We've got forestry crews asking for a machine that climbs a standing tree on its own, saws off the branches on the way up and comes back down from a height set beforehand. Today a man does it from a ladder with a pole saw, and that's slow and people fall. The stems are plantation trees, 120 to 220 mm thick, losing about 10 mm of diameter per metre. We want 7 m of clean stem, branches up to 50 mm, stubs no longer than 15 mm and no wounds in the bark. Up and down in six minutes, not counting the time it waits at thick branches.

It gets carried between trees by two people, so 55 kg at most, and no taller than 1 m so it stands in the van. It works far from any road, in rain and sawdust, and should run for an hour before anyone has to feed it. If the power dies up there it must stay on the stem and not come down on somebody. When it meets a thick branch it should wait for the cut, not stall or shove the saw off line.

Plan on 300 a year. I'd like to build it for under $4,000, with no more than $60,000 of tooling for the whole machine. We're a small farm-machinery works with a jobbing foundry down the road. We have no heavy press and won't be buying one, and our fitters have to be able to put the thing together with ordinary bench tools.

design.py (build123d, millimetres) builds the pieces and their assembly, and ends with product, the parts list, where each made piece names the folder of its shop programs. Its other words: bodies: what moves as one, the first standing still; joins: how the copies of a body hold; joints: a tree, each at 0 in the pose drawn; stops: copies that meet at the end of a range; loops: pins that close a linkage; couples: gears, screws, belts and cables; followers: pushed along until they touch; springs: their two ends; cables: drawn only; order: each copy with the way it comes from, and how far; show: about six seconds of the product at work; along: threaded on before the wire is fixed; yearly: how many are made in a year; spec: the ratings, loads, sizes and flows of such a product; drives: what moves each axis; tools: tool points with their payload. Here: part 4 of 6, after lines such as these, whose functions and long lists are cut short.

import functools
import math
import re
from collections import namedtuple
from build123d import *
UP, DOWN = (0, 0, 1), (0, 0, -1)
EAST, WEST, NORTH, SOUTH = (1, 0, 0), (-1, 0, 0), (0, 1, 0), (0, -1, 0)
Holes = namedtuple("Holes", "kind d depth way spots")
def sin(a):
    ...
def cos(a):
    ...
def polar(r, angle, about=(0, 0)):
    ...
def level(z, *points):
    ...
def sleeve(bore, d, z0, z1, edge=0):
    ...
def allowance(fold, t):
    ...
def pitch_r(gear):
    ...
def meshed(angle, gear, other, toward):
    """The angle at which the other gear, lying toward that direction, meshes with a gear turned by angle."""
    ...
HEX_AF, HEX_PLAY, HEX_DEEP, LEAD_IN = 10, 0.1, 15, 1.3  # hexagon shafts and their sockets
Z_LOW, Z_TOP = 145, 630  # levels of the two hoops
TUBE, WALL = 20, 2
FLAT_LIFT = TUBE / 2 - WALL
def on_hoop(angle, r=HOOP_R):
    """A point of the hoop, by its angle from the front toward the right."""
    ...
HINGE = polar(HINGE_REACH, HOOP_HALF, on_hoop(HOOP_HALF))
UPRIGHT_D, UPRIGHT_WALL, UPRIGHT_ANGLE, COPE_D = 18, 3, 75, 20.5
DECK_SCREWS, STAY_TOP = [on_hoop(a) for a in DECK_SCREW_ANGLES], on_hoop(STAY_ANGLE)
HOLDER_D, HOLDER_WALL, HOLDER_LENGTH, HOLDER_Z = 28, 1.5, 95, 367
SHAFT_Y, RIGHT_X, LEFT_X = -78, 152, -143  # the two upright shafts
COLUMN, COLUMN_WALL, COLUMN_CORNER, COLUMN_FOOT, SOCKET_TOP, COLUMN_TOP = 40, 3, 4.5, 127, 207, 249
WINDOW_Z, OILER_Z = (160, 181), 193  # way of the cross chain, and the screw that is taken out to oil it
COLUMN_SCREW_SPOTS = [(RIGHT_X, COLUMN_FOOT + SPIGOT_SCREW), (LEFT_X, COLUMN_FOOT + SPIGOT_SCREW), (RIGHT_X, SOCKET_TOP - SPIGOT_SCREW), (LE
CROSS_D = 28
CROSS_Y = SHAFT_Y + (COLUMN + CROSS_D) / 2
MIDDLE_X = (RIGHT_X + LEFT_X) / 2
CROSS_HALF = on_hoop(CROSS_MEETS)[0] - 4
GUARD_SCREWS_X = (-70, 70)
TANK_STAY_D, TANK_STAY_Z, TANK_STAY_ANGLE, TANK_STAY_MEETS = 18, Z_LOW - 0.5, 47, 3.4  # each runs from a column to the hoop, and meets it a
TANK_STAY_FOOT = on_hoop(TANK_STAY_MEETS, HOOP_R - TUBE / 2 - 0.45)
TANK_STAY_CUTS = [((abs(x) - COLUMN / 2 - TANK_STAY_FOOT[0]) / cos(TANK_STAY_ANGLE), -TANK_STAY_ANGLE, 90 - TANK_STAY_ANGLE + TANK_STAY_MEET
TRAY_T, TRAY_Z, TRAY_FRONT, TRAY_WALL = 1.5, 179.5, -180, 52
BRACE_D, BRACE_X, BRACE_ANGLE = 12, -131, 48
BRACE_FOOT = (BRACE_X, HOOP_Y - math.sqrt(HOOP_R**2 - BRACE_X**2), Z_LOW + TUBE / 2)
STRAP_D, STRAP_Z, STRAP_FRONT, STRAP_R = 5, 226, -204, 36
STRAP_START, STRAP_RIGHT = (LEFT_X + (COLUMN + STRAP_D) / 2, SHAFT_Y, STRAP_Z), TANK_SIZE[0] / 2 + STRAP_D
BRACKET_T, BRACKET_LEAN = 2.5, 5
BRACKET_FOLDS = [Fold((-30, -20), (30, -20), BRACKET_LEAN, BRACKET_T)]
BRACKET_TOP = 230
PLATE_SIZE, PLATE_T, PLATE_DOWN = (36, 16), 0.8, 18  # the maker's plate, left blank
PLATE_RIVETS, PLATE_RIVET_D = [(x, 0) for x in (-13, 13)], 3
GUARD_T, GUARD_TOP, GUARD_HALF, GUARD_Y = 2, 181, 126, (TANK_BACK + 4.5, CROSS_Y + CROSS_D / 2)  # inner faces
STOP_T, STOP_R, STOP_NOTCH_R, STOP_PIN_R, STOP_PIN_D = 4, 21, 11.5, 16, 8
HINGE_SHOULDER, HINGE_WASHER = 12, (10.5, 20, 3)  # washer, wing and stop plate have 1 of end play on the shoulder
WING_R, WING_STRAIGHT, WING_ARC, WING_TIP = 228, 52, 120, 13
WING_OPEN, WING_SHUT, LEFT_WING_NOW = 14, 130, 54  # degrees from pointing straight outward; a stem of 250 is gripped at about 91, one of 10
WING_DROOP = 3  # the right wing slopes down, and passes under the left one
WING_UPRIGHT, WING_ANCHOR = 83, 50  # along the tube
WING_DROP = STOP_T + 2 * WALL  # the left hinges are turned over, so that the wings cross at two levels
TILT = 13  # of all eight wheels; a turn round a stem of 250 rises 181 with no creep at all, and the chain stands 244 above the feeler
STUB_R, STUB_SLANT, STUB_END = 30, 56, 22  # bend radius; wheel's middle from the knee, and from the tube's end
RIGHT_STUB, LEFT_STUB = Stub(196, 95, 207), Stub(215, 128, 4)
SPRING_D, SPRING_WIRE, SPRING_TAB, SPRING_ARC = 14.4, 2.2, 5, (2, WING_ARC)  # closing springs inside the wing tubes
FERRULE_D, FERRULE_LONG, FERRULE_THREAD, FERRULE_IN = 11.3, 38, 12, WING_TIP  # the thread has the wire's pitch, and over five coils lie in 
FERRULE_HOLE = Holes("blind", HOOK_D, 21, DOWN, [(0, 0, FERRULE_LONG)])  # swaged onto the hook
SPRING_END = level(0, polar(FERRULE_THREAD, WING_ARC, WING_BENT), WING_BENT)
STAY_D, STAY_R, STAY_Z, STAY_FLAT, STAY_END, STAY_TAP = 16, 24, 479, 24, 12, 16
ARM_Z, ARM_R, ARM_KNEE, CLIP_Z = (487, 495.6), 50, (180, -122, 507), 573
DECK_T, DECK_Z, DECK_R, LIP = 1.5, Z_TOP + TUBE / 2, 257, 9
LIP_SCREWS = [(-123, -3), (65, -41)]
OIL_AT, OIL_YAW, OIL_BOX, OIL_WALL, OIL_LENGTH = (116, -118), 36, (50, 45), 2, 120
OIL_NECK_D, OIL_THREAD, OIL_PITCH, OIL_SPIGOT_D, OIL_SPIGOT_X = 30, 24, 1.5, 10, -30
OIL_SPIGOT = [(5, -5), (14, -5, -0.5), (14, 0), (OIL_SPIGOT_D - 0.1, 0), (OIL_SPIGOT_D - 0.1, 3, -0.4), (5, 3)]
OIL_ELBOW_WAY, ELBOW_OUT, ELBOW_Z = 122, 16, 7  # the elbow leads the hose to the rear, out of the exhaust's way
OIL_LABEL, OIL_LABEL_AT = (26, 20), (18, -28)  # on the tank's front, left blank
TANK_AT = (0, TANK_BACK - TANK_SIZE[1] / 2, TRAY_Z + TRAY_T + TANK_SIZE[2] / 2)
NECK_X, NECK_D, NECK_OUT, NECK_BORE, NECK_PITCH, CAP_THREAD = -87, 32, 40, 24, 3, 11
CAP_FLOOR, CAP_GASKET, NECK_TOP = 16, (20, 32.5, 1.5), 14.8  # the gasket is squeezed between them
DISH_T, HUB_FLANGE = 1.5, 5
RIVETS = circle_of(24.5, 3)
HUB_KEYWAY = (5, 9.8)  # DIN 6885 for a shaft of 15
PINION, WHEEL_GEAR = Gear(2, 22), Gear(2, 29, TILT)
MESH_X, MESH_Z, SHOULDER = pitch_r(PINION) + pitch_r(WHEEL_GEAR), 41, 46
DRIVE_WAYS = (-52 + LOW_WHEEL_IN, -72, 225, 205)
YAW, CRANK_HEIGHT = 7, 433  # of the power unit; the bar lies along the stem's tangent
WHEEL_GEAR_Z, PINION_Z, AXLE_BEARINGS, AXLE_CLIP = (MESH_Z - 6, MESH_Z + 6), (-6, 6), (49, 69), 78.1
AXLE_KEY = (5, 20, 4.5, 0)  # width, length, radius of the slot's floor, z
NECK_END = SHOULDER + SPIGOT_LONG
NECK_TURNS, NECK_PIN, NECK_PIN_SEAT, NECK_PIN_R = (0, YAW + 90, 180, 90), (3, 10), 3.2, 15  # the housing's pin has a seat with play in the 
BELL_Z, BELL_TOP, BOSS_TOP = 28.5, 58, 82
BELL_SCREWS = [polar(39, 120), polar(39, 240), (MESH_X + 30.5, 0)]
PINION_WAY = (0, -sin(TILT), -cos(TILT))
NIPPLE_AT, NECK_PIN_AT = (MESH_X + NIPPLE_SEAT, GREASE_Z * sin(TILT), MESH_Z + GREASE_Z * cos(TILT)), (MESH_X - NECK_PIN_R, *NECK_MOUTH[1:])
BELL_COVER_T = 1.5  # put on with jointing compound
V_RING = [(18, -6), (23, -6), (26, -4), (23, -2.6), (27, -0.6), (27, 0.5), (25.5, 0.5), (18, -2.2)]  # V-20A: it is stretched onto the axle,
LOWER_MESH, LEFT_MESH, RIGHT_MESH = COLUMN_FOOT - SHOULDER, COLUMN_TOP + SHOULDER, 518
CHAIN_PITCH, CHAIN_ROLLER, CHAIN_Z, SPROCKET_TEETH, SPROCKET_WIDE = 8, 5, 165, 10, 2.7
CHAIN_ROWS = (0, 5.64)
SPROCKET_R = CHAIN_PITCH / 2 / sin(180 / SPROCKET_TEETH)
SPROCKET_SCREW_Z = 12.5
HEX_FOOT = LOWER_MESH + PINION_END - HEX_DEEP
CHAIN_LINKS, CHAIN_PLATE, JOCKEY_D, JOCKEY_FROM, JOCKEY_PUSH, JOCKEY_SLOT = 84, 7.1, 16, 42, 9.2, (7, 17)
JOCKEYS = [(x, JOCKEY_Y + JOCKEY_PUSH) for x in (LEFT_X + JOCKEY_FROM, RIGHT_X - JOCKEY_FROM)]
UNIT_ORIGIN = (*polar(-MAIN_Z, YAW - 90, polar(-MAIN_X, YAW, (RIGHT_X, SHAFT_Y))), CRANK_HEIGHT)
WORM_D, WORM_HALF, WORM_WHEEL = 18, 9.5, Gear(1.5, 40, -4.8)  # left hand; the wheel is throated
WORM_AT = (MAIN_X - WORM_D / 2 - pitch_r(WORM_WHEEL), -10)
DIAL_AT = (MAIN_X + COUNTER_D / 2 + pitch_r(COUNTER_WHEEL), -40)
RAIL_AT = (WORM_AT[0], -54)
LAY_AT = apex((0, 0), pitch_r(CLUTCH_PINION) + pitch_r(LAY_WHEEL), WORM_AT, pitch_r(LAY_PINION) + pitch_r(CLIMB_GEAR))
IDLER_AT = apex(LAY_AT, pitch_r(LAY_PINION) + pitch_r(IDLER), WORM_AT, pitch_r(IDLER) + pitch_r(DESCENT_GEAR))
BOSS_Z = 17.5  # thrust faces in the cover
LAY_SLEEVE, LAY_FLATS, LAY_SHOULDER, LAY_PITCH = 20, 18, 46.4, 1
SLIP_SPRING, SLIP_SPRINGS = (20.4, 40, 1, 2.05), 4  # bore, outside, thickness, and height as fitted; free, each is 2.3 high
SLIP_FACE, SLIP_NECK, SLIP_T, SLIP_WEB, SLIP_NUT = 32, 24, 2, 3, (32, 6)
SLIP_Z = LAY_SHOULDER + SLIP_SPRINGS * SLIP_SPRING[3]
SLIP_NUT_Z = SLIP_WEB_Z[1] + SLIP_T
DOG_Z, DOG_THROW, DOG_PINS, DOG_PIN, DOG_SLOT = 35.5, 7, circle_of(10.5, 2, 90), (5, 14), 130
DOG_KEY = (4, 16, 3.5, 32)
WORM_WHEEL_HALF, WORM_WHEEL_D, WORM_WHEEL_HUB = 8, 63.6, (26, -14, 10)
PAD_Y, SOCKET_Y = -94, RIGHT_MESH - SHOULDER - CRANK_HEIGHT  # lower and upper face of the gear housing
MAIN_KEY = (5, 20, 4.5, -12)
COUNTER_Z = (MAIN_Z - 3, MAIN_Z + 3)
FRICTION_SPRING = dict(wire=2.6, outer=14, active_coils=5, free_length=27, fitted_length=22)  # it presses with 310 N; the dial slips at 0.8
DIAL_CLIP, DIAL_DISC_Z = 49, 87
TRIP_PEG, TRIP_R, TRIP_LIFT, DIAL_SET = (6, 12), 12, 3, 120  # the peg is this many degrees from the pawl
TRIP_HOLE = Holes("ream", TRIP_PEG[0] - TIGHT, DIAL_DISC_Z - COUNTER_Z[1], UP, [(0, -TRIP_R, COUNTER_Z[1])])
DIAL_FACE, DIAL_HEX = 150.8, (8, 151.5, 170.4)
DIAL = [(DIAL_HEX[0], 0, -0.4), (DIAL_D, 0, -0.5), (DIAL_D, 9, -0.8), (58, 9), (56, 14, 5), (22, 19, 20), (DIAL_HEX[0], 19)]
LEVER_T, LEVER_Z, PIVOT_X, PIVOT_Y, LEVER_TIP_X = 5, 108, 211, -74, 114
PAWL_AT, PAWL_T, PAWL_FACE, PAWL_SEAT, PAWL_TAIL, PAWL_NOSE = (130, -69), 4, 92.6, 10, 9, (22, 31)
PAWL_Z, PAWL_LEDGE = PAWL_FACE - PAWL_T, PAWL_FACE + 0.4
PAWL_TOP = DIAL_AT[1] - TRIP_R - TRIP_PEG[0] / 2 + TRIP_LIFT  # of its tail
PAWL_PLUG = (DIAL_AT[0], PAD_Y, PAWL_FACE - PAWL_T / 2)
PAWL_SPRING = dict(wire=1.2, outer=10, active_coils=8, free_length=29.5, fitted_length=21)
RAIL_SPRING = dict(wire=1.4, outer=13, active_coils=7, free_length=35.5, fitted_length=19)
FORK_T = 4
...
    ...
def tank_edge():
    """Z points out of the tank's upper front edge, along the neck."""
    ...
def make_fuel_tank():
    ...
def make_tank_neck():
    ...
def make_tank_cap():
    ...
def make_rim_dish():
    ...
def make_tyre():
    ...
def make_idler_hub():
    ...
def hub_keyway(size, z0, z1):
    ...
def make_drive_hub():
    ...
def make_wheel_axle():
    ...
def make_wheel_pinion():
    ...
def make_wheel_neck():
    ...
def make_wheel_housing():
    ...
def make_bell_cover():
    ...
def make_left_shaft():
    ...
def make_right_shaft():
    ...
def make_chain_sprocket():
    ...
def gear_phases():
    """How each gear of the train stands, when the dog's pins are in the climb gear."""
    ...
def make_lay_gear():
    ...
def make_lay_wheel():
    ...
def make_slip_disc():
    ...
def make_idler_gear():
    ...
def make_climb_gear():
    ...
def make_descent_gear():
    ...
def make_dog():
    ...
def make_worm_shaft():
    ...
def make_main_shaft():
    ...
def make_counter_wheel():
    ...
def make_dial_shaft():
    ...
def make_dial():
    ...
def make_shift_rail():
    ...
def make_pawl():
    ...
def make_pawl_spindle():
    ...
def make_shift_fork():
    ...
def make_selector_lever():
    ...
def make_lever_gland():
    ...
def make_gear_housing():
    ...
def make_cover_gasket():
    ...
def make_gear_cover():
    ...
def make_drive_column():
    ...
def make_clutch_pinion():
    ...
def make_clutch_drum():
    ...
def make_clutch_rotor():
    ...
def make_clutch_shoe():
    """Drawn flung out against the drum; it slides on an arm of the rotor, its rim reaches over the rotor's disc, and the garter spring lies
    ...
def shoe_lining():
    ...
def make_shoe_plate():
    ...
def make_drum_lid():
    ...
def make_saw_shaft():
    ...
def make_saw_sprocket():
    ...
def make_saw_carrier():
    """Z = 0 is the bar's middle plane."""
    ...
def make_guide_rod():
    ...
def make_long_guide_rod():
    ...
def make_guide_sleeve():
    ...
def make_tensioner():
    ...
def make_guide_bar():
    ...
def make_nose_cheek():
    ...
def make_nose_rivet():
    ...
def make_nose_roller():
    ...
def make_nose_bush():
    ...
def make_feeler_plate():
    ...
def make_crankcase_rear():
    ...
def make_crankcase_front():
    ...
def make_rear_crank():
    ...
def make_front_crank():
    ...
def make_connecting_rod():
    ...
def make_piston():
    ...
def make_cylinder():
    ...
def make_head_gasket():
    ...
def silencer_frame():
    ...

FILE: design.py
def make_starter_pulley():
    return turned(PULLEY, *PULLEY_HOLES)


def coil_spring(spring):
    return turned(sleeve(spring["outer"] - 2 * spring["wire"], spring["outer"], 0, spring["fitted_length"]))


def make_rail_spring():
    return coil_spring(RAIL_SPRING)


def make_pawl_spring():
    return coil_spring(PAWL_SPRING)


def make_friction_spring():
    return coil_spring(FRICTION_SPRING)


def make_float_spring():
    return coil_spring(FLOAT_SPRING)


def hexagon_head(af, z0, z1):
    edge = af / 16
    return prism(hexagon(af), z0, z1) & turned([(0, z0), (af, z0), (1.16 * af, z0 + edge), (1.16 * af, z1 - edge), (af, z1), (0, z1)])


@functools.cache
def screw(use):
    standard, size = SCREWS[use].split(" M")
    d, length = map(int, size.split("x"))
    across, high, key = HEADS[standard][d]
    with BuildPart() as bolt:
        revolve(half_section([(0, -length), (d, -length, -0.5), (d, 0), (0, 0)]), Axis.Z)
        if standard == "ISO4017":
            add(hexagon_head(across, 0, high))
        else:
            crown = [(across, high, -0.5)] if standard == "ISO4762" else [(across, 0.15 * high), (0.75 * across, 0.85 * high, high), (1.2 * key, high)]
            revolve(half_section([(0, 0), (across, 0), *crown, (0, high)]), Axis.Z)
            add(prism(hexagon(key), 0.45 * high, high), mode=Mode.SUBTRACT)
    return bolt.part


@functools.cache
def nut(d):
    af, high = NUTS[d]
    with BuildPart() as hexagonal:
        add(hexagon_head(af, 0, high))
        revolve(half_section([(0, high), (0.94 * af, high), (0.8 * af, high + 0.3 * d), (0, high + 0.3 * d)]), Axis.Z)
        drill(Holes("through", d, 2 * d, UP, [(0, 0, 0)]))
    return hexagonal.part


def socketed(profile, key, z0, z1):
    with BuildPart() as piece:
        revolve(half_section(profile), Axis.Z)
        add(prism(hexagon(key), z0, z1), mode=Mode.SUBTRACT)
    return piece.part

def shoulder_screw(length):
    return socketed([(0, -13), (8, -13, -0.8), (8, -2.8), (6.25, -2.8), (6.25, 0), (9.98, 0), (9.98, length), (16, length), (16, length + 7, -0.6), (0, length + 7)], 5, length + 2.8, length + 7)


def set_screw():
    return socketed([(0, -4), (4, -4, -0.45), (4, 0), (0, 0)], 2, -1.6, 0)


def screw_plug():
    return socketed([(0, -12), (12, -12, -1), (12, -2.25), (9.6, -2.25), (9.6, 0), (17, 0), (17, 3, -0.5), (0, 3)], 6, -4, 3)


def pin(d, length):
    return turned(sleeve(0, d, 0, length, d / 12))


def ring(bore, d, width, edge=0):
    return turned(sleeve(bore, d, 0, width, edge))


def rivet(d, grip):
    head, high = 1.75 * d, 0.6 * d
    return turned([(0, high), (head - 0.1, high, high - 0.05), (head, 0), (d, 0), (d, -grip), (head, -grip), (head - 0.1, -grip - high, high - 0.05), (0, -grip - high)])


def inner_ring(number):
    bore, land, _, width = BEARINGS[number]
    return ring(bore, land, width, 0.3)


def outer_ring(number):
    _, land, d, width = BEARINGS[number]
    raceway = d - (land - BEARINGS[number][0])
    return turned([(land + 0.1, 0.3), (raceway, 0.3), (raceway, 0), (d, 0, -0.3), (d, width, -0.3), (raceway, width), (raceway, width - 0.3), (land + 0.1, width - 0.3)])


def needle_bearing(bore, d, width):
    return turned([(bore + 0.6, 0), (d, 0, 0.4), (d, width, 0.4), (bore + 0.6, width), (bore + 0.6, width - 1), (bore + 0.02, width - 1), (bore + 0.02, 1), (bore + 0.6, 1)])


def circlip(d):
    groove, t, wide = CIRCLIPS[d]
    with BuildPart() as clip:
        with BuildSketch():
            with Locations((0, 0.2 * wide)):
                Circle(groove / 2 + 0.8 * wide)
            add(rectangle(-2.2 * wide, -groove, 2.2 * wide, -0.3 * groove))
            Circle(groove / 2 + 1.6 * wide, mode=Mode.INTERSECT)
            Circle(groove / 2, mode=Mode.SUBTRACT)
            add(rectangle(-0.7 * wide, -groove, 0.7 * wide, 0), mode=Mode.SUBTRACT)
        extrude(amount=t)
    return clip.part


def bore_circlip():
    """DIN 472, for the gudgeon pin."""
    r = GUDGEON_GROOVE[0] / 2
    with BuildPart() as clip:
        with BuildSketch():
            Circle(r)
            with Locations((0, -0.35)):
                Circle(r - 1.35, mode=Mode.SUBTRACT)
            add(rectangle(-4.5, -r, 4.5, -2.5))
            Circle(r, mode=Mode.INTERSECT)
            add(rectangle(-1.8, -r, 1.8, 0), mode=Mode.SUBTRACT)
        extrude(amount=1)
    return clip.part


def hose_nipple():
    barbs = [p for z in (6.8, 10.5, 14.2) for p in ((4, z), (4.8, z))]
    with BuildPart() as nipple:
        revolve(half_section([(0, -4.5), (5, -4.5, -0.5), (5, -0.8), (4, -0.8), *barbs, (3.8, 18), (0, 18)]), Axis.Z)
        add(hexagon_head(8, 0, 4))
        drill(Holes("through", 2.5, 23, DOWN, [(0, 0, 18)]))
    return nipple.part


def hose_elbow():
    """Its ring swivels on the hollow screw, and its barbs point along X."""
    barbs = [p for z in (8, 12) for p in ((3, z), (3.8, z))]
    with BuildPart() as elbow:
        revolve(half_section([(0, -4.5), (5, -4.5, -0.5), (5, -0.8), (4, -0.8), (4, 0), (9, 0), (9, 11), (0, 11)]), Axis.Z)
        add([hexagon_head(8, 11, 14), Plane((0, 0, ELBOW_Z), z_dir=EAST) * turned([(0, 0), (3, 0), *barbs, (2.8, ELBOW_OUT), (0, ELBOW_OUT)])])
        drill(Holes("flat", 2.5, ELBOW_Z + 6, UP, [(0, 0, -4.5)]), Holes("flat", 2, ELBOW_OUT, WEST, [(ELBOW_OUT, 0, ELBOW_Z)]))
    return elbow.part


def make_grease_nipple_nipple():
    lean = math.radians(GREASE_NIPPLE_ANGLE)
    along = (math.sin(lean), 0, math.cos(lean))
    with BuildPart() as nipple:
        Cylinder(GREASE_NIPPLE_D / 2, GREASE_NIPPLE_DEEP, align=(Align.CENTER, Align.CENTER, Align.MAX))
        chamfer(nipple.edges().group_by(Axis.Z)[0], 0.6)
        with BuildSketch():
            RegularPolygon(GREASE_NIPPLE_AF / 2, 6, major_radius=False, rotation=30)  # a flat faces +x
        extrude(amount=GREASE_NIPPLE_BODY)
        with BuildSketch(Plane(origin=(0, 0, GREASE_NIPPLE_Z), x_dir=(along[2], 0, -along[0]), z_dir=(0, -1, 0))):  # half the head
            f = GREASE_NIPPLE_OUT
            Polygon((0, 0), (3, 0), (3, f), (2.45, f + 1.4), (2.45, f + 2.8), (GREASE_NIPPLE_HEAD / 2, f + 3.8), (GREASE_NIPPLE_HEAD / 2, f + 4.9), (1.6, f + 7.5), (0, f + 7.5), align=None)
        revolve(axis=Axis((0, 0, GREASE_NIPPLE_Z), along))
        with Locations(Plane(origin=(0, 0, GREASE_NIPPLE_Z), x_dir=(along[2], 0, -along[0]), z_dir=along).offset(GREASE_NIPPLE_OUT + 7.5)):
            Cylinder(1, 1, mode=Mode.SUBTRACT)
            with Locations((0, 0, -0.9)):
                Sphere(0.9)  # the ball that closes it
        with Locations((0, 0, -GREASE_NIPPLE_DEEP)):
            Cylinder(1.25, GREASE_NIPPLE_DEEP + GREASE_NIPPLE_Z, align=(Align.CENTER, Align.CENTER, Align.MIN), mode=Mode.SUBTRACT)
    return nipple.part


def parallel_key(width, length):
    with BuildPart() as key:
        with BuildSketch():
            SlotOverall(length, width)
        extrude(amount=width)
        chamfer(key.faces().sort_by(Axis.Z)[0].edges() + key.faces().sort_by(Axis.Z)[-1].edges(), KEY_CHAMFERS[width])
    return key.part


def shaft_seal():
    return turned([(25.2, 0), (26, 0.7), (26, 6.3), (25.2, 7), (23, 7), (23, 2), (19.2, 2), (19.2, 6.6), (18.2, 6.6), (15, 5), (17.9, 2), (18.1, 0)])


def torus(r, d):
    with BuildPart() as loop:
        Torus(r, d / 2)
    return loop.part


def disc_spring(bore, d, t, height):
    """Z = 0 is at half its height, and its bore lies below."""
    return turned([(bore, -height / 2), (d, height / 2 - t), (d, height / 2), (bore, t - height / 2)])


def slotted_nut():
    with BuildPart() as locknut:
        revolve(half_section(sleeve(LAY_SLEEVE, SLIP_NUT[0], 0, SLIP_NUT[1], 0.5)), Axis.Z)
        with PolarLocations(SLIP_NUT[0] / 2, 4):
            Box(4, 4, 3 * SLIP_NUT[1], mode=Mode.SUBTRACT)
    return locknut.part


def piston_ring():
    """Its ends are notched for the peg."""
    with BuildPart() as split_ring:
        add(ring(44, BORE - 0.02, RING_T))
        add([prism(rectangle(20, -half, out, half), 0, RING_T) for half, out in ((0.12, BORE), (PEG[0] / 2 + 0.15, PEG_OUT + 0.15))], mode=Mode.SUBTRACT)
    return split_ring.part


def worm_wheel():
    """Its teeth wrap round the worm; each hobbed gap is drawn as one section turned about the worm"""
    gear, (hub, low, high) = WORM_WHEEL, WORM_WHEEL_HUB
    centres, step = pitch_r(gear) + WORM_D / 2, 360 / gear.teeth
    flank = [(pitch_r(gear) + gear.module * out, half) for out, half in ((-1.25, 0.8), (0, 1.32), (1, 2), (2.6, 3.3))]
    worm = Axis((centres, 0, 0), NORTH)
    gap = Solid.revolve(outline([(r, -half) for r, half in flank] + flank[::-1]).rotate(worm, -70), 140, worm)
    with BuildPart() as wheel:
        revolve(half_section([(15, low, -0.5), (hub, low, -0.5), (hub, -WORM_WHEEL_HALF), (WORM_WHEEL_D, -WORM_WHEEL_HALF, -0.6), (WORM_WHEEL_D, WORM_WHEEL_HALF, -0.6),
                              (hub, WORM_WHEEL_HALF), (hub, high, -0.5), (15, high, -0.5)]), Axis.Z)
        Torus(centres, WORM_D / 2 - gear.module, mode=Mode.SUBTRACT)
        add([Rot(Z=(k + 0.5) * step) * Rot(X=-gear.helix) * gap for k in range(gear.teeth)], mode=Mode.SUBTRACT)
        add(hub_keyway(HUB_KEYWAY, low, high), mode=Mode.SUBTRACT)
    return wheel.part


def needle_cage(bore, d, width):
    """The needles are drawn as one ring"""
    return ring(bore + 0.02, d - 0.02, width, 0.3)


def loop_places(r, span, count, turn):
    """Even places round two wheels of radius r, counter-clockwise from the top of the first, which is turned a little; X points along the loop, Y inward."""
    half, places = math.pi * r + span, []
    step = 2 * half / count
    for k in range(count // 2):
        s = k * step + math.radians(turn) * r
        angle = math.degrees(min(s / r, math.pi))
        places.append(Rot(Z=180 + angle) * Pos(max(s - math.pi * r, 0), -r))
    return places + [Pos(span) * Rot(Z=180) * p for p in places]


def saw_turn():
    """How far the sprocket stands turned from the bar, on the hexagon of its shaft."""
    return (gear_phases()["clutch"] - BAR_WAY) % 60


def saw_chain():
    """Drive links between pairs of tie straps; every second pair carries a cutter, left and right in turn. It runs clockwise."""
    half = SAW_PITCH / 2
    link = prism(belt([(-half, 0, 3), (half, 0, 3), (0, 6.3, 2)]), -0.75, 0.75)
    strap = prism(oblong((-half, 0), (half, 0), 7.3), -2.9, 2.9).fuse(*[rod(3.6, (x, 0, -3.2), UP, 6.4) for x in (-half, half)])
    tooth = outline([(8, -1), (8, -6.4), (-1.5, -8.4), (0, -4.2), (-3.5, -3.8), (-4.5, -7.6), (-6.5, -7.4), (-8, -1)])
    cutter = prism(tooth, 1.6, 3.8) + prism(outline([(8, -5.4), (8, -6.4), (-1.5, -8.4), (-0.6, -7.2)]), -0.4, 1.6)
    cutters = [cutter, cutter.mirror(Plane.XY)]
    places = loop_places(SAW_R, NOSE, SAW_LINKS, saw_turn())
    with BuildPart() as chain:
        add([p * (strap if k % 2 else link) for k, p in enumerate(places)] + [p * cutters[k % 2] for k, p in enumerate(places[1::4])])
    return chain.part


def cross_chain():
    """From the left sprocket; its front run is pushed in between the jockey rollers."""
    span, r = RIGHT_X - LEFT_X, SPROCKET_R
    run = [(0, -r), (JOCKEY_FROM - 1.3, JOCKEY_PUSH - r), (span - JOCKEY_FROM + 1.3, JOCKEY_PUSH - r), (span, -r)]

    def loop(out):
        front = [Vector(x, y - out) for x, y in run]
        ends = [[Vector(polar(r + out, a + turn, (x, 0))) for a in (-90, 0, 90)] for x, turn in ((span, 0), (0, 180))]
        return face_of([*map(list, zip(front, front[1:])), ends[0], [ends[0][2], ends[1][0]], ends[1]])

    count, slack = (CHAIN_LINKS - SPROCKET_TEETH) // 2, Wire.make_polygon(run, close=False)
    wrap = [polar(r, 90 + 360 * k / SPROCKET_TEETH) for k in range(SPROCKET_TEETH // 2)]
    rollers = wrap + [(span - x, -y) for x, y in wrap] + [tuple(slack @ (k / count))[:2] for k in range(count)] + [(span * (1 - k / count), r) for k in range(count)]
    plates = loop(CHAIN_PLATE / 2) - loop(-CHAIN_PLATE / 2)
    with BuildPart() as chain:
        add([prism(plates.face(), *z) for z in ((-3.2, -1.5), (1.5, CHAIN_ROWS[1] - 1.5), (CHAIN_ROWS[1] + 1.5, CHAIN_ROWS[1] + 3.2))])
        add([rod(CHAIN_ROLLER, (*p, -2), UP, CHAIN_ROWS[1] + 4) for p in rollers])
    return chain.part


def closing_spring():
    """It lies in a wing's tube; the anchor screw is threaded through the tab that is screwed into its coils."""
    start = Pos(WING_STRAIGHT, WING_R) * Rot(Z=SPRING_ARC[0]) * Pos(0, -WING_R)
    with BuildPart() as spring:
        add(start * bent(SPRING_D, SPRING_WIRE, [("BEND", SPRING_ARC[1] - SPRING_ARC[0], WING_R), ("FEED", WING_TIP - 1)]))
        add(prism(pierced(oblong((WING_ANCHOR, 0), (WING_ANCHOR + 12, 0.1), SPRING_D - 2.5), (5, [(WING_ANCHOR, 0)])), -SPRING_TAB / 2, SPRING_TAB / 2))
        add(rod(FERRULE_D, SPRING_END[1], (*polar(1, WING_ARC), 0), WING_TIP), mode=Mode.SUBTRACT)
    return spring.part


def recoil_spring():
    """A flat spiral from a tongue in the pulley's hub to an eye on the cover's post; at rest its coils lie out against the last, which is riveted into a ring."""
    t, r0, first, step, halves = 0.3, 16.3, 22.3, 0.18, 42
    ends = [r0] + [(-1) ** (k + 1) * (first + step * k) for k in range(halves)]  # where it crosses X

    def side(offset):
        return [[Vector(polar(abs(b - a) / 2 + offset, 180 * k + turn, ((a + b) / 2, 0))) for turn in (0, 90, 180)] for k, (a, b) in enumerate(zip(ends, ends[1:]))]

    inner, outer = side(-t / 2), side(t / 2)
    band = face_of([*outer, [outer[-1][2], inner[-1][2]], *[arc[::-1] for arc in inner[::-1]], [inner[0][0], outer[0][0]]])
    with BuildPart() as spring:
        with BuildSketch(Plane.XY.offset(RECOIL_Z[0])):
            add([band, rectangle(13.5, 0, r0, t), pierced(belt([(RECOIL_POST, 0, RECOIL_POST_R + t + 0.1)]), (2 * RECOIL_POST_R, [(RECOIL_POST, 0)]))])
        extrude(amount=RECOIL_Z[1] - RECOIL_Z[0])
    return spring.part


def magneto():
    """Armature plate with the coil under the magnets, and its trigger."""
    z = PLATE_Z[1]
    with BuildPart() as armature:
        extrude(Plane.XY.offset(z) * pierced(oblong_arc(56, 152, 208, 12), (4.3, MAGNETO_SCREWS)), 3, UP)
        extrude(Plane.XY.offset(z) * rectangle(-58, -16, -30, 16, 3), 3, UP)
        add([rod(13, (*polar(MAGNET_R, a), z), UP, 13) for a in POLES] + [rod(13, (-YOKE_R, -YOKE_HALF + 2, z + 7), NORTH, 2 * YOKE_HALF - 4)])
        add([rod(16, (*polar(MAGNET_R, a), FLYWHEEL_Z[0] - 0.5), DOWN, 2) for a in POLES])
        extrude(Plane.XY.offset(z) * rectangle(-44, -10, -27, 10, 2), 11, UP)
    return armature.part


def spark_plug():
    with BuildPart() as plug:
        revolve(half_section([(0, -14), (2.5, -14), (2.5, -12), (14, -12, -0.8), (14, 0), (20, 0), (20, 17, -1), (12, 17), (12, 42, 2), (6, 42), (6, 49, 1), (0, 49)]), Axis.Z)
        add(hexagon_head(20.8, 6, 15))
    return plug.part


def plug_cap():
    """A screened elbow; its boot points along X."""
    low, high = PLUG_CAP_Z
    with BuildPart() as cap:
        add(bent(17, 0, [("FEED", high - low - 9), ("BEND", 90, 9), ("FEED", 8)], (0, 0, low), UP, EAST))
        add([rod(12, (17, 0, high), EAST, BOOT_X - 25), rod(8, (17, 0, high), EAST, BOOT_X - 17)])
        add([rod(12, (0, 0, low), UP, 22), rod(6, (0, 0, low), UP, 29)], mode=Mode.SUBTRACT)
    return cap.part


def carburettor():
    """Z runs from its flange to the air filter, X along the cylinder and Y to the rear."""
    with BuildPart() as carb:
        extrude(rectangle(-22, -15, 24, 15, 4), CARB_LENGTH, UP)
        extrude(Plane.YZ.offset(24) * rectangle(-17, 4, 17, 40, 5), 6)
        add([rod(CARB_NECK, (0, 0, 0), UP, FILTER_Z), rod(24, (2, -15, 22), SOUTH, 6), rod(9, (2, -21, 22), SOUTH, 5), rod(12, (30, 0, 14), EAST, 8)])
        add([rod(5, (-22, y, z), WEST, 9) for y, z in ((-8, 34), (-8, 10), (8, 10))] + [rod(6, (x, -15, 39), SOUTH, 7) for x in (-12, 16)])
        drill(Holes("through", 16, FILTER_Z, UP, [(0, 0, 0)]), Holes("through", 5.5, CARB_LENGTH, UP, level(0, (-PORT_SCREW, 0), (PORT_SCREW, 0))))
    return carb.part


def air_filter():
    """An oval can with a lid and a wire clip, in the carburettor's frame."""
    z = FILTER_Z - 8
    with BuildPart() as can:
        add(Plane.XZ * prism(outline([(-12, z + 2, 14), (70, z + 9, 40), (118, z - 3, 10), (122, z + 22, 14), (70, z + 40, 70), (-12, z + 36, 16)]), -26, 26))
        fillet(can.edges().filter_by(lambda e: abs(abs(e.center().Y) - 26) < 0.01), 8)
        add([rod(32, (0, 0, z - 2), UP, 12)] + [rod(36, (0, 0, z + rib), UP, 1.5) for rib in (-2, 1)])
        add(Plane.XZ * prism(outline([(6, z + 17, 4), (108, z + 11, 4), (108, z + 21, 4), (6, z + 27, 4)]), 26, 28.5))
        add([Pos(113, -24, z + 12) * Rot(X=90) * torus(10, 2.5), rod(10, (110, -24, z + 13), SOUTH, 8)])
        drill(Holes("flat", CARB_NECK, 10, UP, [(0, 0, z - 2)]), Holes("flat", 16, 30, UP, [(0, 0, z)]))
    return can.part


def oil_pump():
    with BuildPart() as pump:
        revolve(half_section([(0, -4.5), (PUMP_PILOT - 0.05, -4.5, -0.6), (PUMP_PILOT - 0.05, 0), (24, 0), (24, 30), (26, 30), (26, 38, 2.5), (0, 38)]), Axis.Z)
        extrude(pierced(belt([circle for p in PUMP_EARS for circle in ((*p, 5), (0, 0, 12.5))]), (4.3, PUMP_EARS)), PUMP_FLANGE, UP)
        arm = (*polar(1, PUMP_ARM), 0)
        add([rod(12, (0, 0, 23), arm, 34), rod(14, (*polar(20, PUMP_ARM), 23), arm, 8), rod(9, (0, 0, 23), arm, 50), rod(5, (0, 0, 16), WEST, 18), rod(5, (0, 0, 8), (*polar(1, PUMP_INLET), 0), 16)])
    return pump.part


def stop_button():
    with BuildPart() as button:
        revolve(half_section([(0, -12), (3, -12), (3, -8), (8, -8, -0.5), (8, 0), (17, 0), (17, 2), (9, 2), (9, 11, 2), (0, 11)]), Axis.Z)
        add(hexagon_head(14, 2, 6))
    return button.part


def fuel_cock():
    """It snaps into the tank's cap and carries the pick-up and the vent."""
    with BuildPart() as cock:
        revolve(half_section([(0, 11), (11, 11), (13.4, CAP_FLOOR - 1), (13.4, CAP_FLOOR), (12, CAP_FLOOR), (12, 21), (24, 21), (24, 27, 4), (0, 29)]), Axis.Z)
        add([rod(6, (0, 0, 25), WEST, 20), rod(5, (0, 0, 25), (0.5, 0.87, 0), 18)])
    return cock.part


# Where the pieces lie. Hinges, wings and idler wheels count: right low, right high, left low, left high.
# Wheel drives count the same way, and their wheels come first.
TURNED_OVER = Rot(X=180)
UNIT = Plane(UNIT_ORIGIN, (*polar(1, YAW), 0), (*polar(1, YAW - 90), 0)).location
CRANKCASE = UNIT * Rot(Z=CYLINDER_WAY)
CYLINDER = CRANKCASE * Plane((0, 0, MID_Z), NORTH, EAST).location
INTAKE = CYLINDER * Plane((PORT_X + CHEEK_SHEET, 0, INTAKE_Z), UP, EAST).location
CARB = INTAKE * Pos(0, 0, INTAKE_LENGTH)
EXHAUST = CYLINDER * Plane((-PORT_X - CHEEK_SHEET, 0, EXHAUST_Z), NORTH, WEST).location
PLUG = CYLINDER * Pos(0, 0, HEAD_Z[1])
SILENCER = UNIT * silencer_frame().location
PUMP = UNIT * Pos(*PUMP_AT, PLATE_Z[1])
MAIN = Pos(RIGHT_X, SHAFT_Y, CRANK_HEIGHT) * Rot(Z=YAW)
DRIVE_COLUMN = MAIN * Pos(0, 0, PAD_Y)
WORM, RAIL_LINE = UNIT * Pos(*WORM_AT), UNIT * Pos(*RAIL_AT)
PHASES = gear_phases()
LAY, IDLE, CLUTCH = (UNIT * Pos(*p) * Rot(Z=PHASES[k]) for p, k in ((LAY_AT, "lay"), (IDLER_AT, "idler"), ((0, 0), "clutch")))
DIAL_LINE = UNIT * Pos(*DIAL_AT)
DIAL_SHAFT_AT = DIAL_LINE * Rot(Z=DIAL_SET)
FRICTION = DIAL_LINE * Pos(0, 0, COUNTER_Z[0] - WASHER_T - FRICTION_SPRING["fitted_length"])
PAWL = UNIT * Pos(*PAWL_AT)
PAWL_SPRING_AT = UNIT * Plane((DIAL_AT[0], PAWL_TOP - PAWL_TAIL, PAWL_PLUG[2]), z_dir=SOUTH).location
LEVER = UNIT * Plane((PIVOT_X, RAIL_AT[1] - LEVER_T / 2, LEVER_Z), EAST, NORTH).location
CARRIER = UNIT * Pos(0, 0, BAR_Z)
BAR = CARRIER * Rot(Z=BAR_WAY)
OIL = Pos(*OIL_AT, DECK_Z) * Rot(Z=OIL_YAW)
ELBOW = OIL * Pos(OIL_SPIGOT_X, 0, OIL_SPIGOT[0][1] - OIL_BOX[1]) * Rot(Z=OIL_ELBOW_WAY) * TURNED_OVER
CAP = Pos(*TANK_AT) * tank_edge().location * Pos(NECK_X, 0, NECK_OUT + 1)
TANK_STAYS = [Pos(0, 0, TANK_STAY_Z) * Rot(Y=over) * Pos(*polar(cut[0], TANK_STAY_ANGLE, TANK_STAY_FOOT)) * Rot(Y=180) * Rot(Z=-TANK_STAY_ANGLE) for over, cut in zip((0, 180), TANK_STAY_CUTS)]
BRACKET = Plane.XZ.offset(STRAP_D / 2 - STRAP_FRONT).location * Pos(TANK_AT[0], BRACKET_TOP)
ARM = Plane(ARM_ENDS[0], arm_legs()[0], Vector.cross(*arm_legs())).location
GRIP = UNIT * Plane((*polar(61, ROPE_WAY), ROPE_Z), (*polar(1, ROPE_WAY + 90), 0), (*polar(1, ROPE_WAY), 0)).location

SIDES, WING_ANGLES, STUBS = (1, 1, -1, -1), (WING_OPEN, WING_OPEN, LEFT_WING_NOW, LEFT_WING_NOW), (RIGHT_STUB, RIGHT_STUB, LEFT_STUB, LEFT_STUB)
HINGES = [Pos(s * HINGE[0], HINGE[1], z + FLAT_LIFT) * Rot(Y=90 - 90 * s) * Pos(0, 0, -FLAT_LIFT) for s, z in zip(SIDES, (Z_LOW, Z_TOP) * 2)]
WING_FLATS = [hinge * Rot(Z=angle) * Pos(0, 0, -WING_DROP) for hinge, angle in zip(HINGES, WING_ANGLES)]
WINGS = [flat * Rot(X=-WING_DROOP * (side > 0)) for flat, side in zip(WING_FLATS, SIDES)]


def wing_turn(along):
    return math.degrees((along - WING_STRAIGHT) / WING_R)


def on_wing(k, along, turn=0):
    """On the centre line of a wing's tube, with Z up and X along the tube, turned toward the stem by turn."""
    return WINGS[k] * Pos(WING_STRAIGHT, WING_R) * Rot(Z=wing_turn(along)) * Pos(0, -WING_R) * Rot(Z=turn) * Rot(X=90 - 90 * SIDES[k])


STUB_ARMS = [on_wing(k, stub.along, stub.lean - wing_turn(stub.along)) for k, stub in enumerate(STUBS)]
GUSSETS = [on_wing(k, stub.along, 90 - 90 * SIDES[k]) * Pos(0, WING_R) for k, stub in enumerate(STUBS)]
IDLERS = [arm * Pos(-STUB_SLANT * sin(TILT), 0, -stub.drop) * Rot(Y=TILT) for arm, stub in zip(STUB_ARMS, STUBS)]
TIPS = [on_wing(k, WING_STRAIGHT + math.radians(WING_ARC) * WING_R) * Pos(WING_TIP) for k in range(4)]
WING_UPRIGHTS = [Pos(on_wing(k, WING_UPRIGHT).position) * Rot(Z=SIDES[k] * (WING_ANGLES[k] + wing_turn(WING_UPRIGHT))) for k in (0, 2)]
FERRULES = [tip * Pos(-FERRULE_IN) * Rot(Y=90) for tip in TIPS]
HOOKS = [tip * Pos(FERRULE_LONG - FERRULE_HOLE.depth - FERRULE_IN) * Rot(X=roll) for tip, roll in zip(TIPS, (0, 0, 180, 135))]
ON_TIP = Pos(1) * Rot(Y=90) * Rot(Z=90)
HANDLES = [TIPS[3] * ON_TIP, TIPS[0] * Pos(30, 0, -56) * TURNED_OVER, GRIP, TIPS[2] * ON_TIP]
MESHES = list(zip((RIGHT_X, RIGHT_X, LEFT_X, LEFT_X), (LOWER_MESH, RIGHT_MESH, LOWER_MESH, LEFT_MESH), DRIVE_WAYS, (0, 180) * 2))
HOUSINGS = [Pos(x, SHAFT_Y, z) * Rot(Z=out) * Rot(X=TILT + over) * Pos(-MESH_X, 0, -MESH_Z) for x, z, out, over in MESHES]
PINIONS = [Pos(x, SHAFT_Y, z) * Rot(Z=YAW) * Rot(X=over) for x, z, _, over in MESHES]
NECKS = [Pos(x, SHAFT_Y, z) * Rot(Z=turn) * Rot(X=over) for (x, z, _, over), turn in zip(MESHES, NECK_TURNS)]
AXLES = [housing * Rot(Z=meshed((YAW - out) * cos(over), PINION, WHEEL_GEAR, 180)) for housing, (_, _, out, over) in zip(HOUSINGS, MESHES)]
WHEELS = AXLES + IDLERS
SPROCKETS = [Pos(x, SHAFT_Y, CHAIN_Z) * Rot(Z=YAW) for x in (RIGHT_X, LEFT_X)]
JOCKEY_PINS = [Pos(*p, GUARD_TOP) for p in JOCKEYS]
YOKES = [CRANKCASE * Rot(Z=a) for a in YOKE_WAYS]
RINGS = [CYLINDER * Pos(0, 0, THROW + ROD_LENGTH + z) * Rot(Z=a) for z, a in zip(RING_ZS, PEG_WAYS)]


def facing(way, *points):
    """Places at these points, with Z along way."""
    return [Plane(p, z_dir=way).location for p in points]


def each(frames, *places):
    """Every place, or height along Z, in every frame."""
    frames = frames if isinstance(frames, list) else [frames]
    return [frame * (place if isinstance(place, Location) else Pos(0, 0, place)) for frame in frames for place in places]


def in_keyway(key):
    return Plane((key[2], 0, key[3]), UP, EAST).location

def maker_plate_place():
    fold = BRACKET_FOLDS[0]
    root = fold.start[1] + allowance(fold, BRACKET_T) / 2
    return BRACKET * Pos(0, root, BRACKET_T + fold.radius) * Rot(X=-fold.angle) * Pos(0, -PLATE_DOWN, -fold.radius)


WHEEL_BEARINGS = each(HOUSINGS, *AXLE_BEARINGS) + each(IDLERS, -12, 3)
WORM_BEARINGS, CRANK_BEARINGS = each(WORM, 9.5, 134), each(UNIT, 76.5, 120.5)

if __name__ == "__main__":
    assembly = Compound(children=[
        Pos(0, 0, Z_LOW) * make_lower_hoop(),  # Lower hoop-1
        Pos(0, 0, Z_TOP) * make_upper_hoop(),  # Upper hoop-1
        *([Pos(*on_hoop(a), Z_LOW) * Rot(Z=a) for a in (UPRIGHT_ANGLE, -UPRIGHT_ANGLE)] + WING_UPRIGHTS) * make_upright(),  # Upright
        Pos(*polar((UPRIGHT_D + HOLDER_D) / 2, 98, on_hoop(-UPRIGHT_ANGLE)), HOLDER_Z) * make_tool_holder(),  # Tool holder-1
        Pos(-CROSS_HALF, CROSS_Y, Z_LOW) * make_cross_tube(),  # Cross tube-1
        Pos(LEFT_X, SHAFT_Y) * make_left_column(),  # Left column-1
        Pos(RIGHT_X, SHAFT_Y) * Rot(Z=180) * make_right_socket(),  # Right socket-1
        TANK_STAYS[0] * make_right_tank_stay(),  # Right tank stay-1
        TANK_STAYS[1] * make_left_tank_stay(),  # Left tank stay-1
        Pos(0, 0, TRAY_Z) * make_tank_tray(),  # Tank tray-1
        Plane(BRACE_FOOT, (0, *polar(1, BRACE_ANGLE)), EAST).location * make_brace(),  # Brace-1
        Pos(*STRAP_START) * make_tank_strap(),  # Tank strap-1
        BRACKET * make_tank_bracket(),  # Tank bracket-1
        maker_plate_place() * make_maker_plate(),  # Maker plate-1
        *each(maker_plate_place(), *facing(UP, *level(PLATE_T, *PLATE_RIVETS))) * rivet(PLATE_RIVET_D, PLATE_T + BRACKET_T),  # Plate rivet
        *each(HINGES, FLAT_LIFT - WALL - STOP_T) * make_stop_plate(),  # Stop plate
        Pos(MIDDLE_X, 0, GUARD_TOP) * make_chain_guard(),  # Chain guard-1
        *facing(SOUTH, *[(MIDDLE_X + x, CROSS_Y - CROSS_D / 2, Z_LOW) for x in GUARD_SCREWS_X]) * nut(5),  # Guard nut
        *facing(NORTH, *[(MIDDLE_X + x, GUARD_Y[1] + GUARD_T, Z_LOW) for x in GUARD_SCREWS_X]) * screw("Guard screw"),  # Guard screw
        *JOCKEY_PINS * make_jockey_roller(),  # Jockey roller
        *JOCKEY_PINS * make_jockey_pin(),  # Jockey pin
        *each(JOCKEY_PINS, GUARD_T) * ring(6.4, 12, WASHER_T),  # Jockey washer
        *each(JOCKEY_PINS, GUARD_T + WASHER_T) * screw("Jockey screw"),  # Jockey screw
        facing(SOUTH, (LEFT_X, SHAFT_Y - COLUMN / 2, OILER_Z))[0] * screw("Oiler screw"),  # Oiler screw-1
        Pos(*STAY_TOP, STAY_Z) * Rot(Z=STAY_WAY) * make_stay(),  # Stay-1
        ARM * make_stay_arm(),  # Stay arm-1
        Pos(*STAY_FOOT, CRANK_HEIGHT + STAY_PAD_Y) * make_stay_post(),  # Stay post-1
        Pos(*STAY_FOOT, STAY_Z + 0.2 * STAY_D) * ring(8.4, 16, WASHER_T),  # Post washer-1
        Pos(*STAY_FOOT, STAY_Z + 0.2 * STAY_D + WASHER_T) * screw("Post screw"),  # Post screw-1
        Pos(*STAY_TOP, DECK_Z + DECK_T) * screw("Stay screw"),  # Stay screw-1
        Pos(*STAY_TOP, CLIP_Z) * ring(STAY_D, STAY_D + 2.4, 3.6),  # Hose clip-1
        Pos(0, 0, DECK_Z) * make_deck(),  # Deck-1
        *facing(UP, *level(DECK_Z + DECK_T, *DECK_SCREWS)) * screw("Deck screw"),  # Deck screw
        *facing(DOWN, *level(DECK_Z - TUBE, *DECK_SCREWS)) * nut(5),  # Deck nut
        *facing(UP, *level(DECK_Z + DECK_T, *LIP_SCREWS)) * screw("Lip screw"),  # Lip screw
        *facing(DOWN, *level(DECK_Z, *LIP_SCREWS)) * nut(5),  # Lip nut
        OIL * make_oil_tank(),  # Oil tank-1
        *[OIL * Plane.YZ.offset(x).location for x in (OIL_LENGTH / 2, -OIL_LENGTH / 2 - OIL_WALL)] * make_oil_tank_end(),  # Oil tank end
        OIL * make_oil_neck(),  # Oil neck-1
        OIL * make_oil_cap(),  # Oil cap-1
        OIL * Pos(OIL_SPIGOT_X, 0, -OIL_BOX[1]) * make_oil_spigot(),  # Oil spigot-1
        ELBOW * hose_elbow(),  # Oil elbow-1
        OIL * Plane.XZ.offset(OIL_BOX[0] / 2).location * Pos(*OIL_LABEL_AT) * make_oil_label(),  # Oil label-1
        Pos(*TANK_AT) * make_fuel_tank(),  # Fuel tank-1
        CAP * make_tank_neck(),  # Tank neck-1
        CAP * Pos(0, 0, CAP_FLOOR - CAP_GASKET[2]) * ring(*CAP_GASKET),  # Cap gasket-1
        CAP * make_tank_cap(),  # Tank cap-1
        CAP * fuel_cock(),  # Fuel cock-1

        *WINGS[:2] * make_right_wing_hoop(),  # Right wing hoop
        *WINGS[2:] * make_left_wing_hoop(),  # Left wing hoop
        *each(HINGES, Pos(0, 0, FLAT_LIFT - WALL) * TURNED_OVER) * shoulder_screw(HINGE_SHOULDER),  # Hinge screw
        *each(HINGES, FLAT_LIFT - WALL - HINGE_SHOULDER) * ring(*HINGE_WASHER),  # Hinge washer
        *each(HINGES, TUBE / 2) * nut(8),  # Hinge nut
        *each(WING_FLATS, Pos(STOP_PIN_R, 0, 5.5)) * pin(STOP_PIN_D, 8),  # Stop pin
        *STUB_ARMS[:2] * make_right_stub_arm(),  # Right stub arm
        *STUB_ARMS[2:] * make_left_stub_arm(),  # Left stub arm
        *GUSSETS[:2] * make_outer_gusset(),  # Outer gusset
        *GUSSETS[2:] * make_inner_gusset(),  # Inner gusset
        *IDLERS * make_stub_axle(),  # Stub axle
        *WINGS * closing_spring(),  # Closing spring
        *[wing * Pos(WING_ANCHOR) * Rot(X=90 - 90 * s) * Pos(0, 0, TUBE / 2) for wing, s in zip(WINGS, SIDES)] * screw("Anchor screw"),  # Anchor screw
        *[wing * Pos(WING_ANCHOR) * Rot(X=90 + 90 * s) * Pos(0, 0, TUBE / 2) for wing, s in zip(WINGS, SIDES)] * nut(5),  # Anchor nut
        *FERRULES * make_ferrule(),  # Ferrule
        *HOOKS[:2] * make_hook(),  # Hook
        *HOOKS[2:] * make_grip_hook(),  # Grip hook
        *HANDLES * make_t_handle(),  # T handle

        *WHEELS * make_tyre(),  # Tyre
        *each(WHEELS, HUB_FLANGE, TURNED_OVER * Pos(0, 0, HUB_FLANGE)) * make_rim_dish(),  # Rim dish
        *each(WHEELS, *facing(UP, *level(HUB_FLANGE + DISH_T, *RIVETS))) * rivet(5, 13),  # Wheel rivet
        *AXLES * make_drive_hub(),  # Drive hub
        *IDLERS * make_idler_hub(),  # Idler hub
        *WHEEL_BEARINGS * outer_ring(6002),  # Bearing 6002 outer
        *WHEEL_BEARINGS * inner_ring(6002),  # Bearing 6002 inner
        *(each(WHEELS, -13.15) + each(AXLES, AXLE_CLIP + 0.05)) * circlip(15),  # Axle circlip
        *AXLES * make_wheel_axle(),  # Wheel axle
        *each(AXLES, in_keyway(AXLE_KEY)) * parallel_key(*AXLE_KEY[:2]),  # Axle key
        *HOUSINGS * make_wheel_housing(),  # Wheel housing
        *each(HOUSINGS, BELL_Z - BELL_COVER_T) * make_bell_cover(),  # Bell cover
        *each(HOUSINGS, *facing(DOWN, *level(BELL_Z - BELL_COVER_T, *BELL_SCREWS))) * screw("Bell screw"),  # Bell screw
        *NECKS * make_wheel_neck(),  # Wheel neck
        *each(HOUSINGS, facing(PINION_WAY, NECK_PIN_AT)[0] * Pos(0, 0, -NECK_PIN[1] / 2)) * pin(*NECK_PIN),  # Neck pin
        *each(HOUSINGS, *facing(EAST, NIPPLE_AT)) * make_grease_nipple_nipple(),  # Grease nipple
        *each(AXLES, BELL_Z - BELL_COVER_T) * turned(V_RING),  # Axle seal
        *PINIONS * make_wheel_pinion(),  # Wheel pinion
        *each(PINIONS, NECK_END + 0.15) * circlip(16),  # Pinion circlip
        *[Pos(x, SHAFT_Y, z) * Plane((0, 0, 0), z_dir=side).location * Pos(0, 0, COLUMN / 2)
          for x, z in COLUMN_SCREW_SPOTS for side in (SOUTH, EAST if x > 0 else WEST)] * screw("Column screw"),  # Column screw
        *[UNIT * facing(side, spot)[0] for spot, side in SOCKET_SCREWS] * screw("Socket screw"),  # Socket screw
        Pos(RIGHT_X, SHAFT_Y, HEX_FOOT) * Rot(Z=YAW) * make_right_shaft(),  # Right shaft-1
        Pos(LEFT_X, SHAFT_Y, HEX_FOOT) * Rot(Z=YAW) * make_left_shaft(),  # Left shaft-1
        *SPROCKETS * make_chain_sprocket(),  # Chain sprocket
        *each(SPROCKETS, *facing(NORTH, (0, HEX_AF / 2 + 4, SPROCKET_SCREW_Z))) * set_screw(),  # Set screw
        Pos(LEFT_X, SHAFT_Y, CHAIN_Z) * cross_chain(),  # Cross chain-1

        UNIT * make_gear_housing(),  # Gear housing-1
        UNIT * Pos(0, 0, SPLIT_Z) * make_cover_gasket(),  # Cover gasket-1
        UNIT * make_gear_cover(),  # Gear cover-1
        *each(UNIT, *facing(DOWN, *level(43, *CASE_SCREWS))) * screw("Case screw"),  # Case screw
        *each(UNIT, *facing(UP, *level(42.5, *CASE_DOWELS))) * pin(5, 14),  # Case dowel
        *each(UNIT, *facing(DOWN, *level(68.5, *ENGINE_SCREWS))) * ring(6.4, 12, WASHER_T),  # Engine washer
        *each(UNIT, *facing(DOWN, *level(68.5 - WASHER_T, *ENGINE_SCREWS))) * screw("Engine screw"),  # Engine screw
        UNIT * Pos(*OIL_INLET, SPLIT_Z) * turned(GROMMET),  # Hose grommet-1
        UNIT * facing(NORTH, (FILLER[0], FILLER_Y, FILLER[1]))[0] * screw_plug(),  # Filler plug-1
        UNIT * facing(NORTH, VENT_AT)[0] * screw("Vent screw"),  # Vent screw-1
        DRIVE_COLUMN * make_drive_column(),  # Drive column-1
        *each(DRIVE_COLUMN, *facing(DOWN, (0, -22, -8), (0, 22, -8))) * screw("Flange screw"),  # Flange screw
        DRIVE_COLUMN * Pos(0, 0, -6) * ring(18, 24, 18, 0.4),  # Lower bush-1
        MAIN * Pos(0, 0, 0.5) * ring(12, 18, 12, 0.4),  # Upper bush-1
        MAIN * make_main_shaft(),  # Main shaft-1
        MAIN * in_keyway(MAIN_KEY) * parallel_key(*MAIN_KEY[:2]),  # Worm wheel key-1
        MAIN * Pos(0, 0, WORM_AT[1]) * worm_wheel(),  # Worm wheel-1
        WORM * make_worm_shaft(),  # Worm shaft-1
        WORM_BEARINGS[0] * outer_ring(6000),  # Bearing 6000 outer-1
        WORM_BEARINGS[0] * inner_ring(6000),  # Bearing 6000 inner-1
        WORM_BEARINGS[1] * outer_ring(6200),  # Bearing 6200 outer-1
        WORM_BEARINGS[1] * inner_ring(6200),  # Bearing 6200 inner-1
        WORM * in_keyway(DOG_KEY) * parallel_key(*DOG_KEY[:2]),  # Dog key-1
        WORM * make_climb_gear(),  # Climb gear-1
        WORM * Rot(Z=PHASES["descent"]) * make_descent_gear(),  # Descent gear-1
        WORM * Pos(0, 0, DOG_Z) * make_dog(),  # Dog-1
        *each(WORM, *facing(UP, *level(DOG_Z - DOG_PIN[1] / 2, *DOG_PINS))) * pin(*DOG_PIN),  # Dog pin
        LAY * make_lay_gear(),  # Lay gear-1
        LAY * make_lay_wheel(),  # Lay wheel-1
        *[LAY * Pos(0, 0, LAY_SHOULDER + (k + 0.5) * SLIP_SPRING[3]) * Rot(X=180 * k) for k in range(SLIP_SPRINGS)] * disc_spring(*SLIP_SPRING),  # Slip spring
        *each(LAY, SLIP_Z, Pos(0, 0, SLIP_NUT_Z) * TURNED_OVER) * make_slip_disc(),  # Slip disc
        LAY * Pos(0, 0, SLIP_NUT_Z) * slotted_nut(),  # Slip nut-1
        LAY * Pos(0, 0, 10.5) * pin(10, 65),  # Lay pin-1
        IDLE * make_idler_gear(),  # Idler gear-1
        IDLE * Pos(0, 0, BOSS_Z) * shoulder_screw(16),  # Idler screw-1
        *(each(LAY, 18.2, 57.3) + each(IDLE, 20.5)) * needle_bearing(10, 14, 10),  # Needle bearing HK1010
        RAIL_LINE * make_shift_rail(),  # Shift rail-1
        RAIL_LINE * Pos(0, 0, DOG_Z - FORK_T / 2) * make_shift_fork(),  # Shift fork-1
        RAIL_LINE * Pos(0, 0, 32.65) * circlip(8),  # Fork circlip-1
        RAIL_LINE * Pos(0, 0, LEVER_Z + 7) * make_rail_spring(),  # Rail spring-1
        PAWL * Pos(0, 0, PAWL_Z) * make_pawl(),  # Pawl-1
        PAWL * make_pawl_spindle(),  # Pawl spindle-1
        PAWL_SPRING_AT * make_pawl_spring(),  # Pawl spring-1
        UNIT * facing(SOUTH, PAWL_PLUG)[0] * screw_plug(),  # Pawl plug-1
        LEVER * make_selector_lever(),  # Selector lever-1
        UNIT * Plane.YZ.offset(GLAND_X).location * make_lever_gland(),  # Lever gland-1
        UNIT * facing(NORTH, (PIVOT_X, PIVOT_Y, LEVER_Z))[0] * pin(5, 30),  # Lever pin-1
        DIAL_LINE * make_counter_wheel(),  # Counter wheel-1
        DIAL_SHAFT_AT * make_dial_shaft(),  # Dial shaft-1
        DIAL_SHAFT_AT * Pos(*TRIP_HOLE.spots[0]) * pin(*TRIP_PEG),  # Trip peg-1
        FRICTION * make_friction_spring(),  # Friction spring-1
        *each(FRICTION, FRICTION_SPRING["fitted_length"], -WASHER_T) * ring(8.4, 16, WASHER_T),  # Friction washer
        DIAL_LINE * Pos(0, 0, DIAL_CLIP) * circlip(8),  # Dial circlip-1
        DIAL_LINE * Pos(0, 0, 143) * torus(4.4, 1.5),  # Dial seal-1
        DIAL_SHAFT_AT * Pos(0, 0, DIAL_HEX[1]) * make_dial(),  # Dial-1
        DIAL_LINE * Pos(0, 0, DIAL_HEX[1] + DIAL[-1][1]) * ring(4.3, 12, 1),  # Dial washer-1
        DIAL_LINE * Pos(0, 0, DIAL_HEX[1] + DIAL[-1][1] + 1) * screw("Dial screw"),  # Dial screw-1
        *each(UNIT, *facing(UP, *level(DIAL_FACE, *INDEX_SPOTS))) * screw("Index screw"),  # Index screw

        CLUTCH * make_clutch_pinion(),  # Clutch pinion-1
        CLUTCH * make_clutch_drum(),  # Clutch drum-1
        *each(UNIT, CRANK_SHOULDER - DRUM_WASHER[2], ROTOR_SEAT) * ring(*DRUM_WASHER),  # Drum washer
        CLUTCH * make_drum_lid(),  # Drum lid-1
        CLUTCH * make_saw_shaft(),  # Saw shaft-1
        UNIT * Pos(0, 0, LID_BEARING[0]) * outer_ring(6804),  # Bearing 6804 outer-1
        UNIT * Pos(0, 0, LID_BEARING[0]) * inner_ring(6804),  # Bearing 6804 inner-1
        CRANKCASE * make_clutch_rotor(),  # Clutch rotor-1
        *[CRANKCASE * Rot(Z=90 * k) for k in range(4)] * make_clutch_shoe(),  # Clutch shoe
        *[CRANKCASE * Rot(Z=90 * k) for k in range(4)] * shoe_lining(),  # Shoe lining
        CRANKCASE * Pos(0, 0, ROTOR_Z[0] - SHOE_PLATE_T) * make_shoe_plate(),  # Shoe plate-1
        *each(CRANKCASE, *facing(DOWN, *level(ROTOR_Z[0] - SHOE_PLATE_T, *SHOE_SCREWS))) * screw("Shoe screw"),  # Shoe screw
        UNIT * Pos(0, 0, sum(DRUM_SEAL[1:]) / 2) * torus((DRUM_SEAL[0] + DRUM_MOUTH) / 4, 1.5),  # Drum seal-1
        UNIT * Pos(0, 0, SHOE_Z[0] + GARTER_D / 2 + 0.2) * torus(GARTER_R, GARTER_D),  # Garter spring-1
        UNIT * Pos(0, 0, CLUTCH_HUB_Z + 0.4) * needle_bearing(12, 16, 14),  # Needle bearing HK1214-1

        CARRIER * make_saw_carrier(),  # Saw carrier-1
        CARRIER * Pos(*GUIDE_SPOTS[0]) * make_guide_rod(),  # Guide rod-1
        CARRIER * Pos(*GUIDE_SPOTS[1]) * make_long_guide_rod(),  # Long guide rod-1
        *each(UNIT * Pos(*GUIDE_SPOTS[0]), TOWER_Z[0], TOWER_Z[1] - 16) * ring(10, 16, 16, 0.4),  # Guide bush
        UNIT * Pos(*GUIDE_SPOTS[1], TOWER_Z[0]) * make_guide_sleeve(),  # Guide sleeve-1
        *[UNIT * Pos(*p, z) for p, z in zip(GUIDE_SPOTS, GUIDE_ENDS)] * circlip(10),  # Guide circlip
        BAR * Pos(FLOAT_SPRING_AT, 0, CARRIER_Z[1] - 3) * make_float_spring(),  # Float spring-1
        CARRIER * Pos(0, 0, 7) * outer_ring(6903),  # Bearing 6903 outer-1
        CARRIER * Pos(0, 0, 7) * inner_ring(6903),  # Bearing 6903 inner-1

        BAR * Rot(Z=saw_turn()) * make_saw_sprocket(),  # Saw sprocket-1
        BAR * Pos(0, 0, 14.1) * circlip(17),  # Sprocket circlip-1
        BAR * Pos(0, 0, -BAR_T / 2) * make_guide_bar(),  # Guide bar-1
        *each(BAR, BAR_T / 2, -BAR_T / 2 - CHEEK_T) * make_nose_cheek(),  # Nose cheek
        *each(BAR, *[Pos(x, 0, BAR_T / 2 + CHEEK_T) for x in (*CHEEK_RIVETS, NOSE)]) * make_nose_rivet(),  # Nose rivet
        BAR * Pos(NOSE) * make_nose_bush(),  # Nose bush-1
        BAR * Pos(NOSE, 0, -1.9) * needle_cage(*NOSE_RACES, 3.8),  # Nose bearing-1
        BAR * Pos(NOSE) * make_nose_roller(),  # Nose roller-1
        BAR * saw_chain(),  # Saw chain-1
        *each(BAR, *[Pos(x, 0, CARRIER_Z[1]) for x in BAR_SCREWS]) * ring(8.4, 16, WASHER_T),  # Bar washer
        *each(BAR, *[Pos(x, 0, CARRIER_Z[1] + WASHER_T) for x in BAR_SCREWS]) * screw("Bar screw"),  # Bar screw
        BAR * Pos(TENSIONER_AT) * Rot(Z=TENSIONER_TURN) * make_tensioner(),  # Tensioner-1
        BAR * Pos(TENSIONER_AT, 0, CARRIER_Z[1]) * nut(6),  # Tensioner nut-1
        Pos(0, 0, CRANK_HEIGHT + CARRIER_TOP) * make_feeler_plate(),  # Feeler plate-1
        *each(CARRIER, *facing(NORTH, *[(x, y + FEELER_T, z) for x, y, z in FEELER_SCREWS])) * screw("Feeler screw"),  # Feeler screw

        CRANKCASE * make_crankcase_rear(),  # Crankcase rear-1
        CRANKCASE * make_crankcase_front(),  # Crankcase front-1
        *each(CRANKCASE, *facing(UP, *level(PLATE_Z[1], *CRANKCASE_SCREWS))) * screw("Crankcase screw"),  # Crankcase screw
        *each(CRANKCASE, *facing(UP, *level(MID_Z - 6, *CRANKCASE_DOWELS))) * pin(4, 12),  # Crankcase dowel
        *CRANK_BEARINGS * outer_ring(6202),  # Bearing 6202 outer
        *CRANK_BEARINGS * inner_ring(6202),  # Bearing 6202 inner
        *each(UNIT, 69, Pos(0, 0, 139) * TURNED_OVER) * shaft_seal(),  # Crank seal
        CRANKCASE * facing(NORTH, PULSE_AT)[0] * hose_nipple(),  # Pulse nipple-1
        CRANKCASE * make_rear_crank(),  # Rear crank-1
        CRANKCASE * make_front_crank(),  # Front crank-1
        CRANKCASE * Pos(THROW, 0, MID_Z - CRANKPIN[1] / 2) * pin(*CRANKPIN),  # Crankpin-1
        CRANKCASE * Pos(THROW, 0, MID_Z) * make_connecting_rod(),  # Connecting rod-1
        CRANKCASE * Pos(THROW, 0, MID_Z - ROD_T / 2) * needle_cage(CRANKPIN[0], BIG_END[0], ROD_T),  # Big end bearing-1
        CRANKCASE * Pos(THROW + ROD_LENGTH, 0, MID_Z - 6.5) * needle_cage(GUDGEON[0], SMALL_END[0], 13),  # Small end bearing-1
        CYLINDER * Pos(0, 0, THROW + ROD_LENGTH) * make_piston(),  # Piston-1
        CRANKCASE * Pos(THROW + ROD_LENGTH, 0, MID_Z - GUDGEON[1] / 2) * ring(8, *GUDGEON, 0.5),  # Gudgeon pin-1
        *each(CRANKCASE * Pos(THROW + ROD_LENGTH, 0, MID_Z), -GUDGEON[1] / 2 - 1.05, GUDGEON[1] / 2 + 0.05) * bore_circlip(),  # Gudgeon circlip
        *each(RINGS, 0.05) * piston_ring(),  # Piston ring
        *each(RINGS, *facing(WEST, (PEG_OUT, 0, 0.8))) * pin(*PEG),  # Ring peg
        CYLINDER * make_cylinder(),  # Cylinder-1
        CYLINDER * Pos(0, 0, CYLINDER_TOP) * make_head_gasket(),  # Head gasket-1
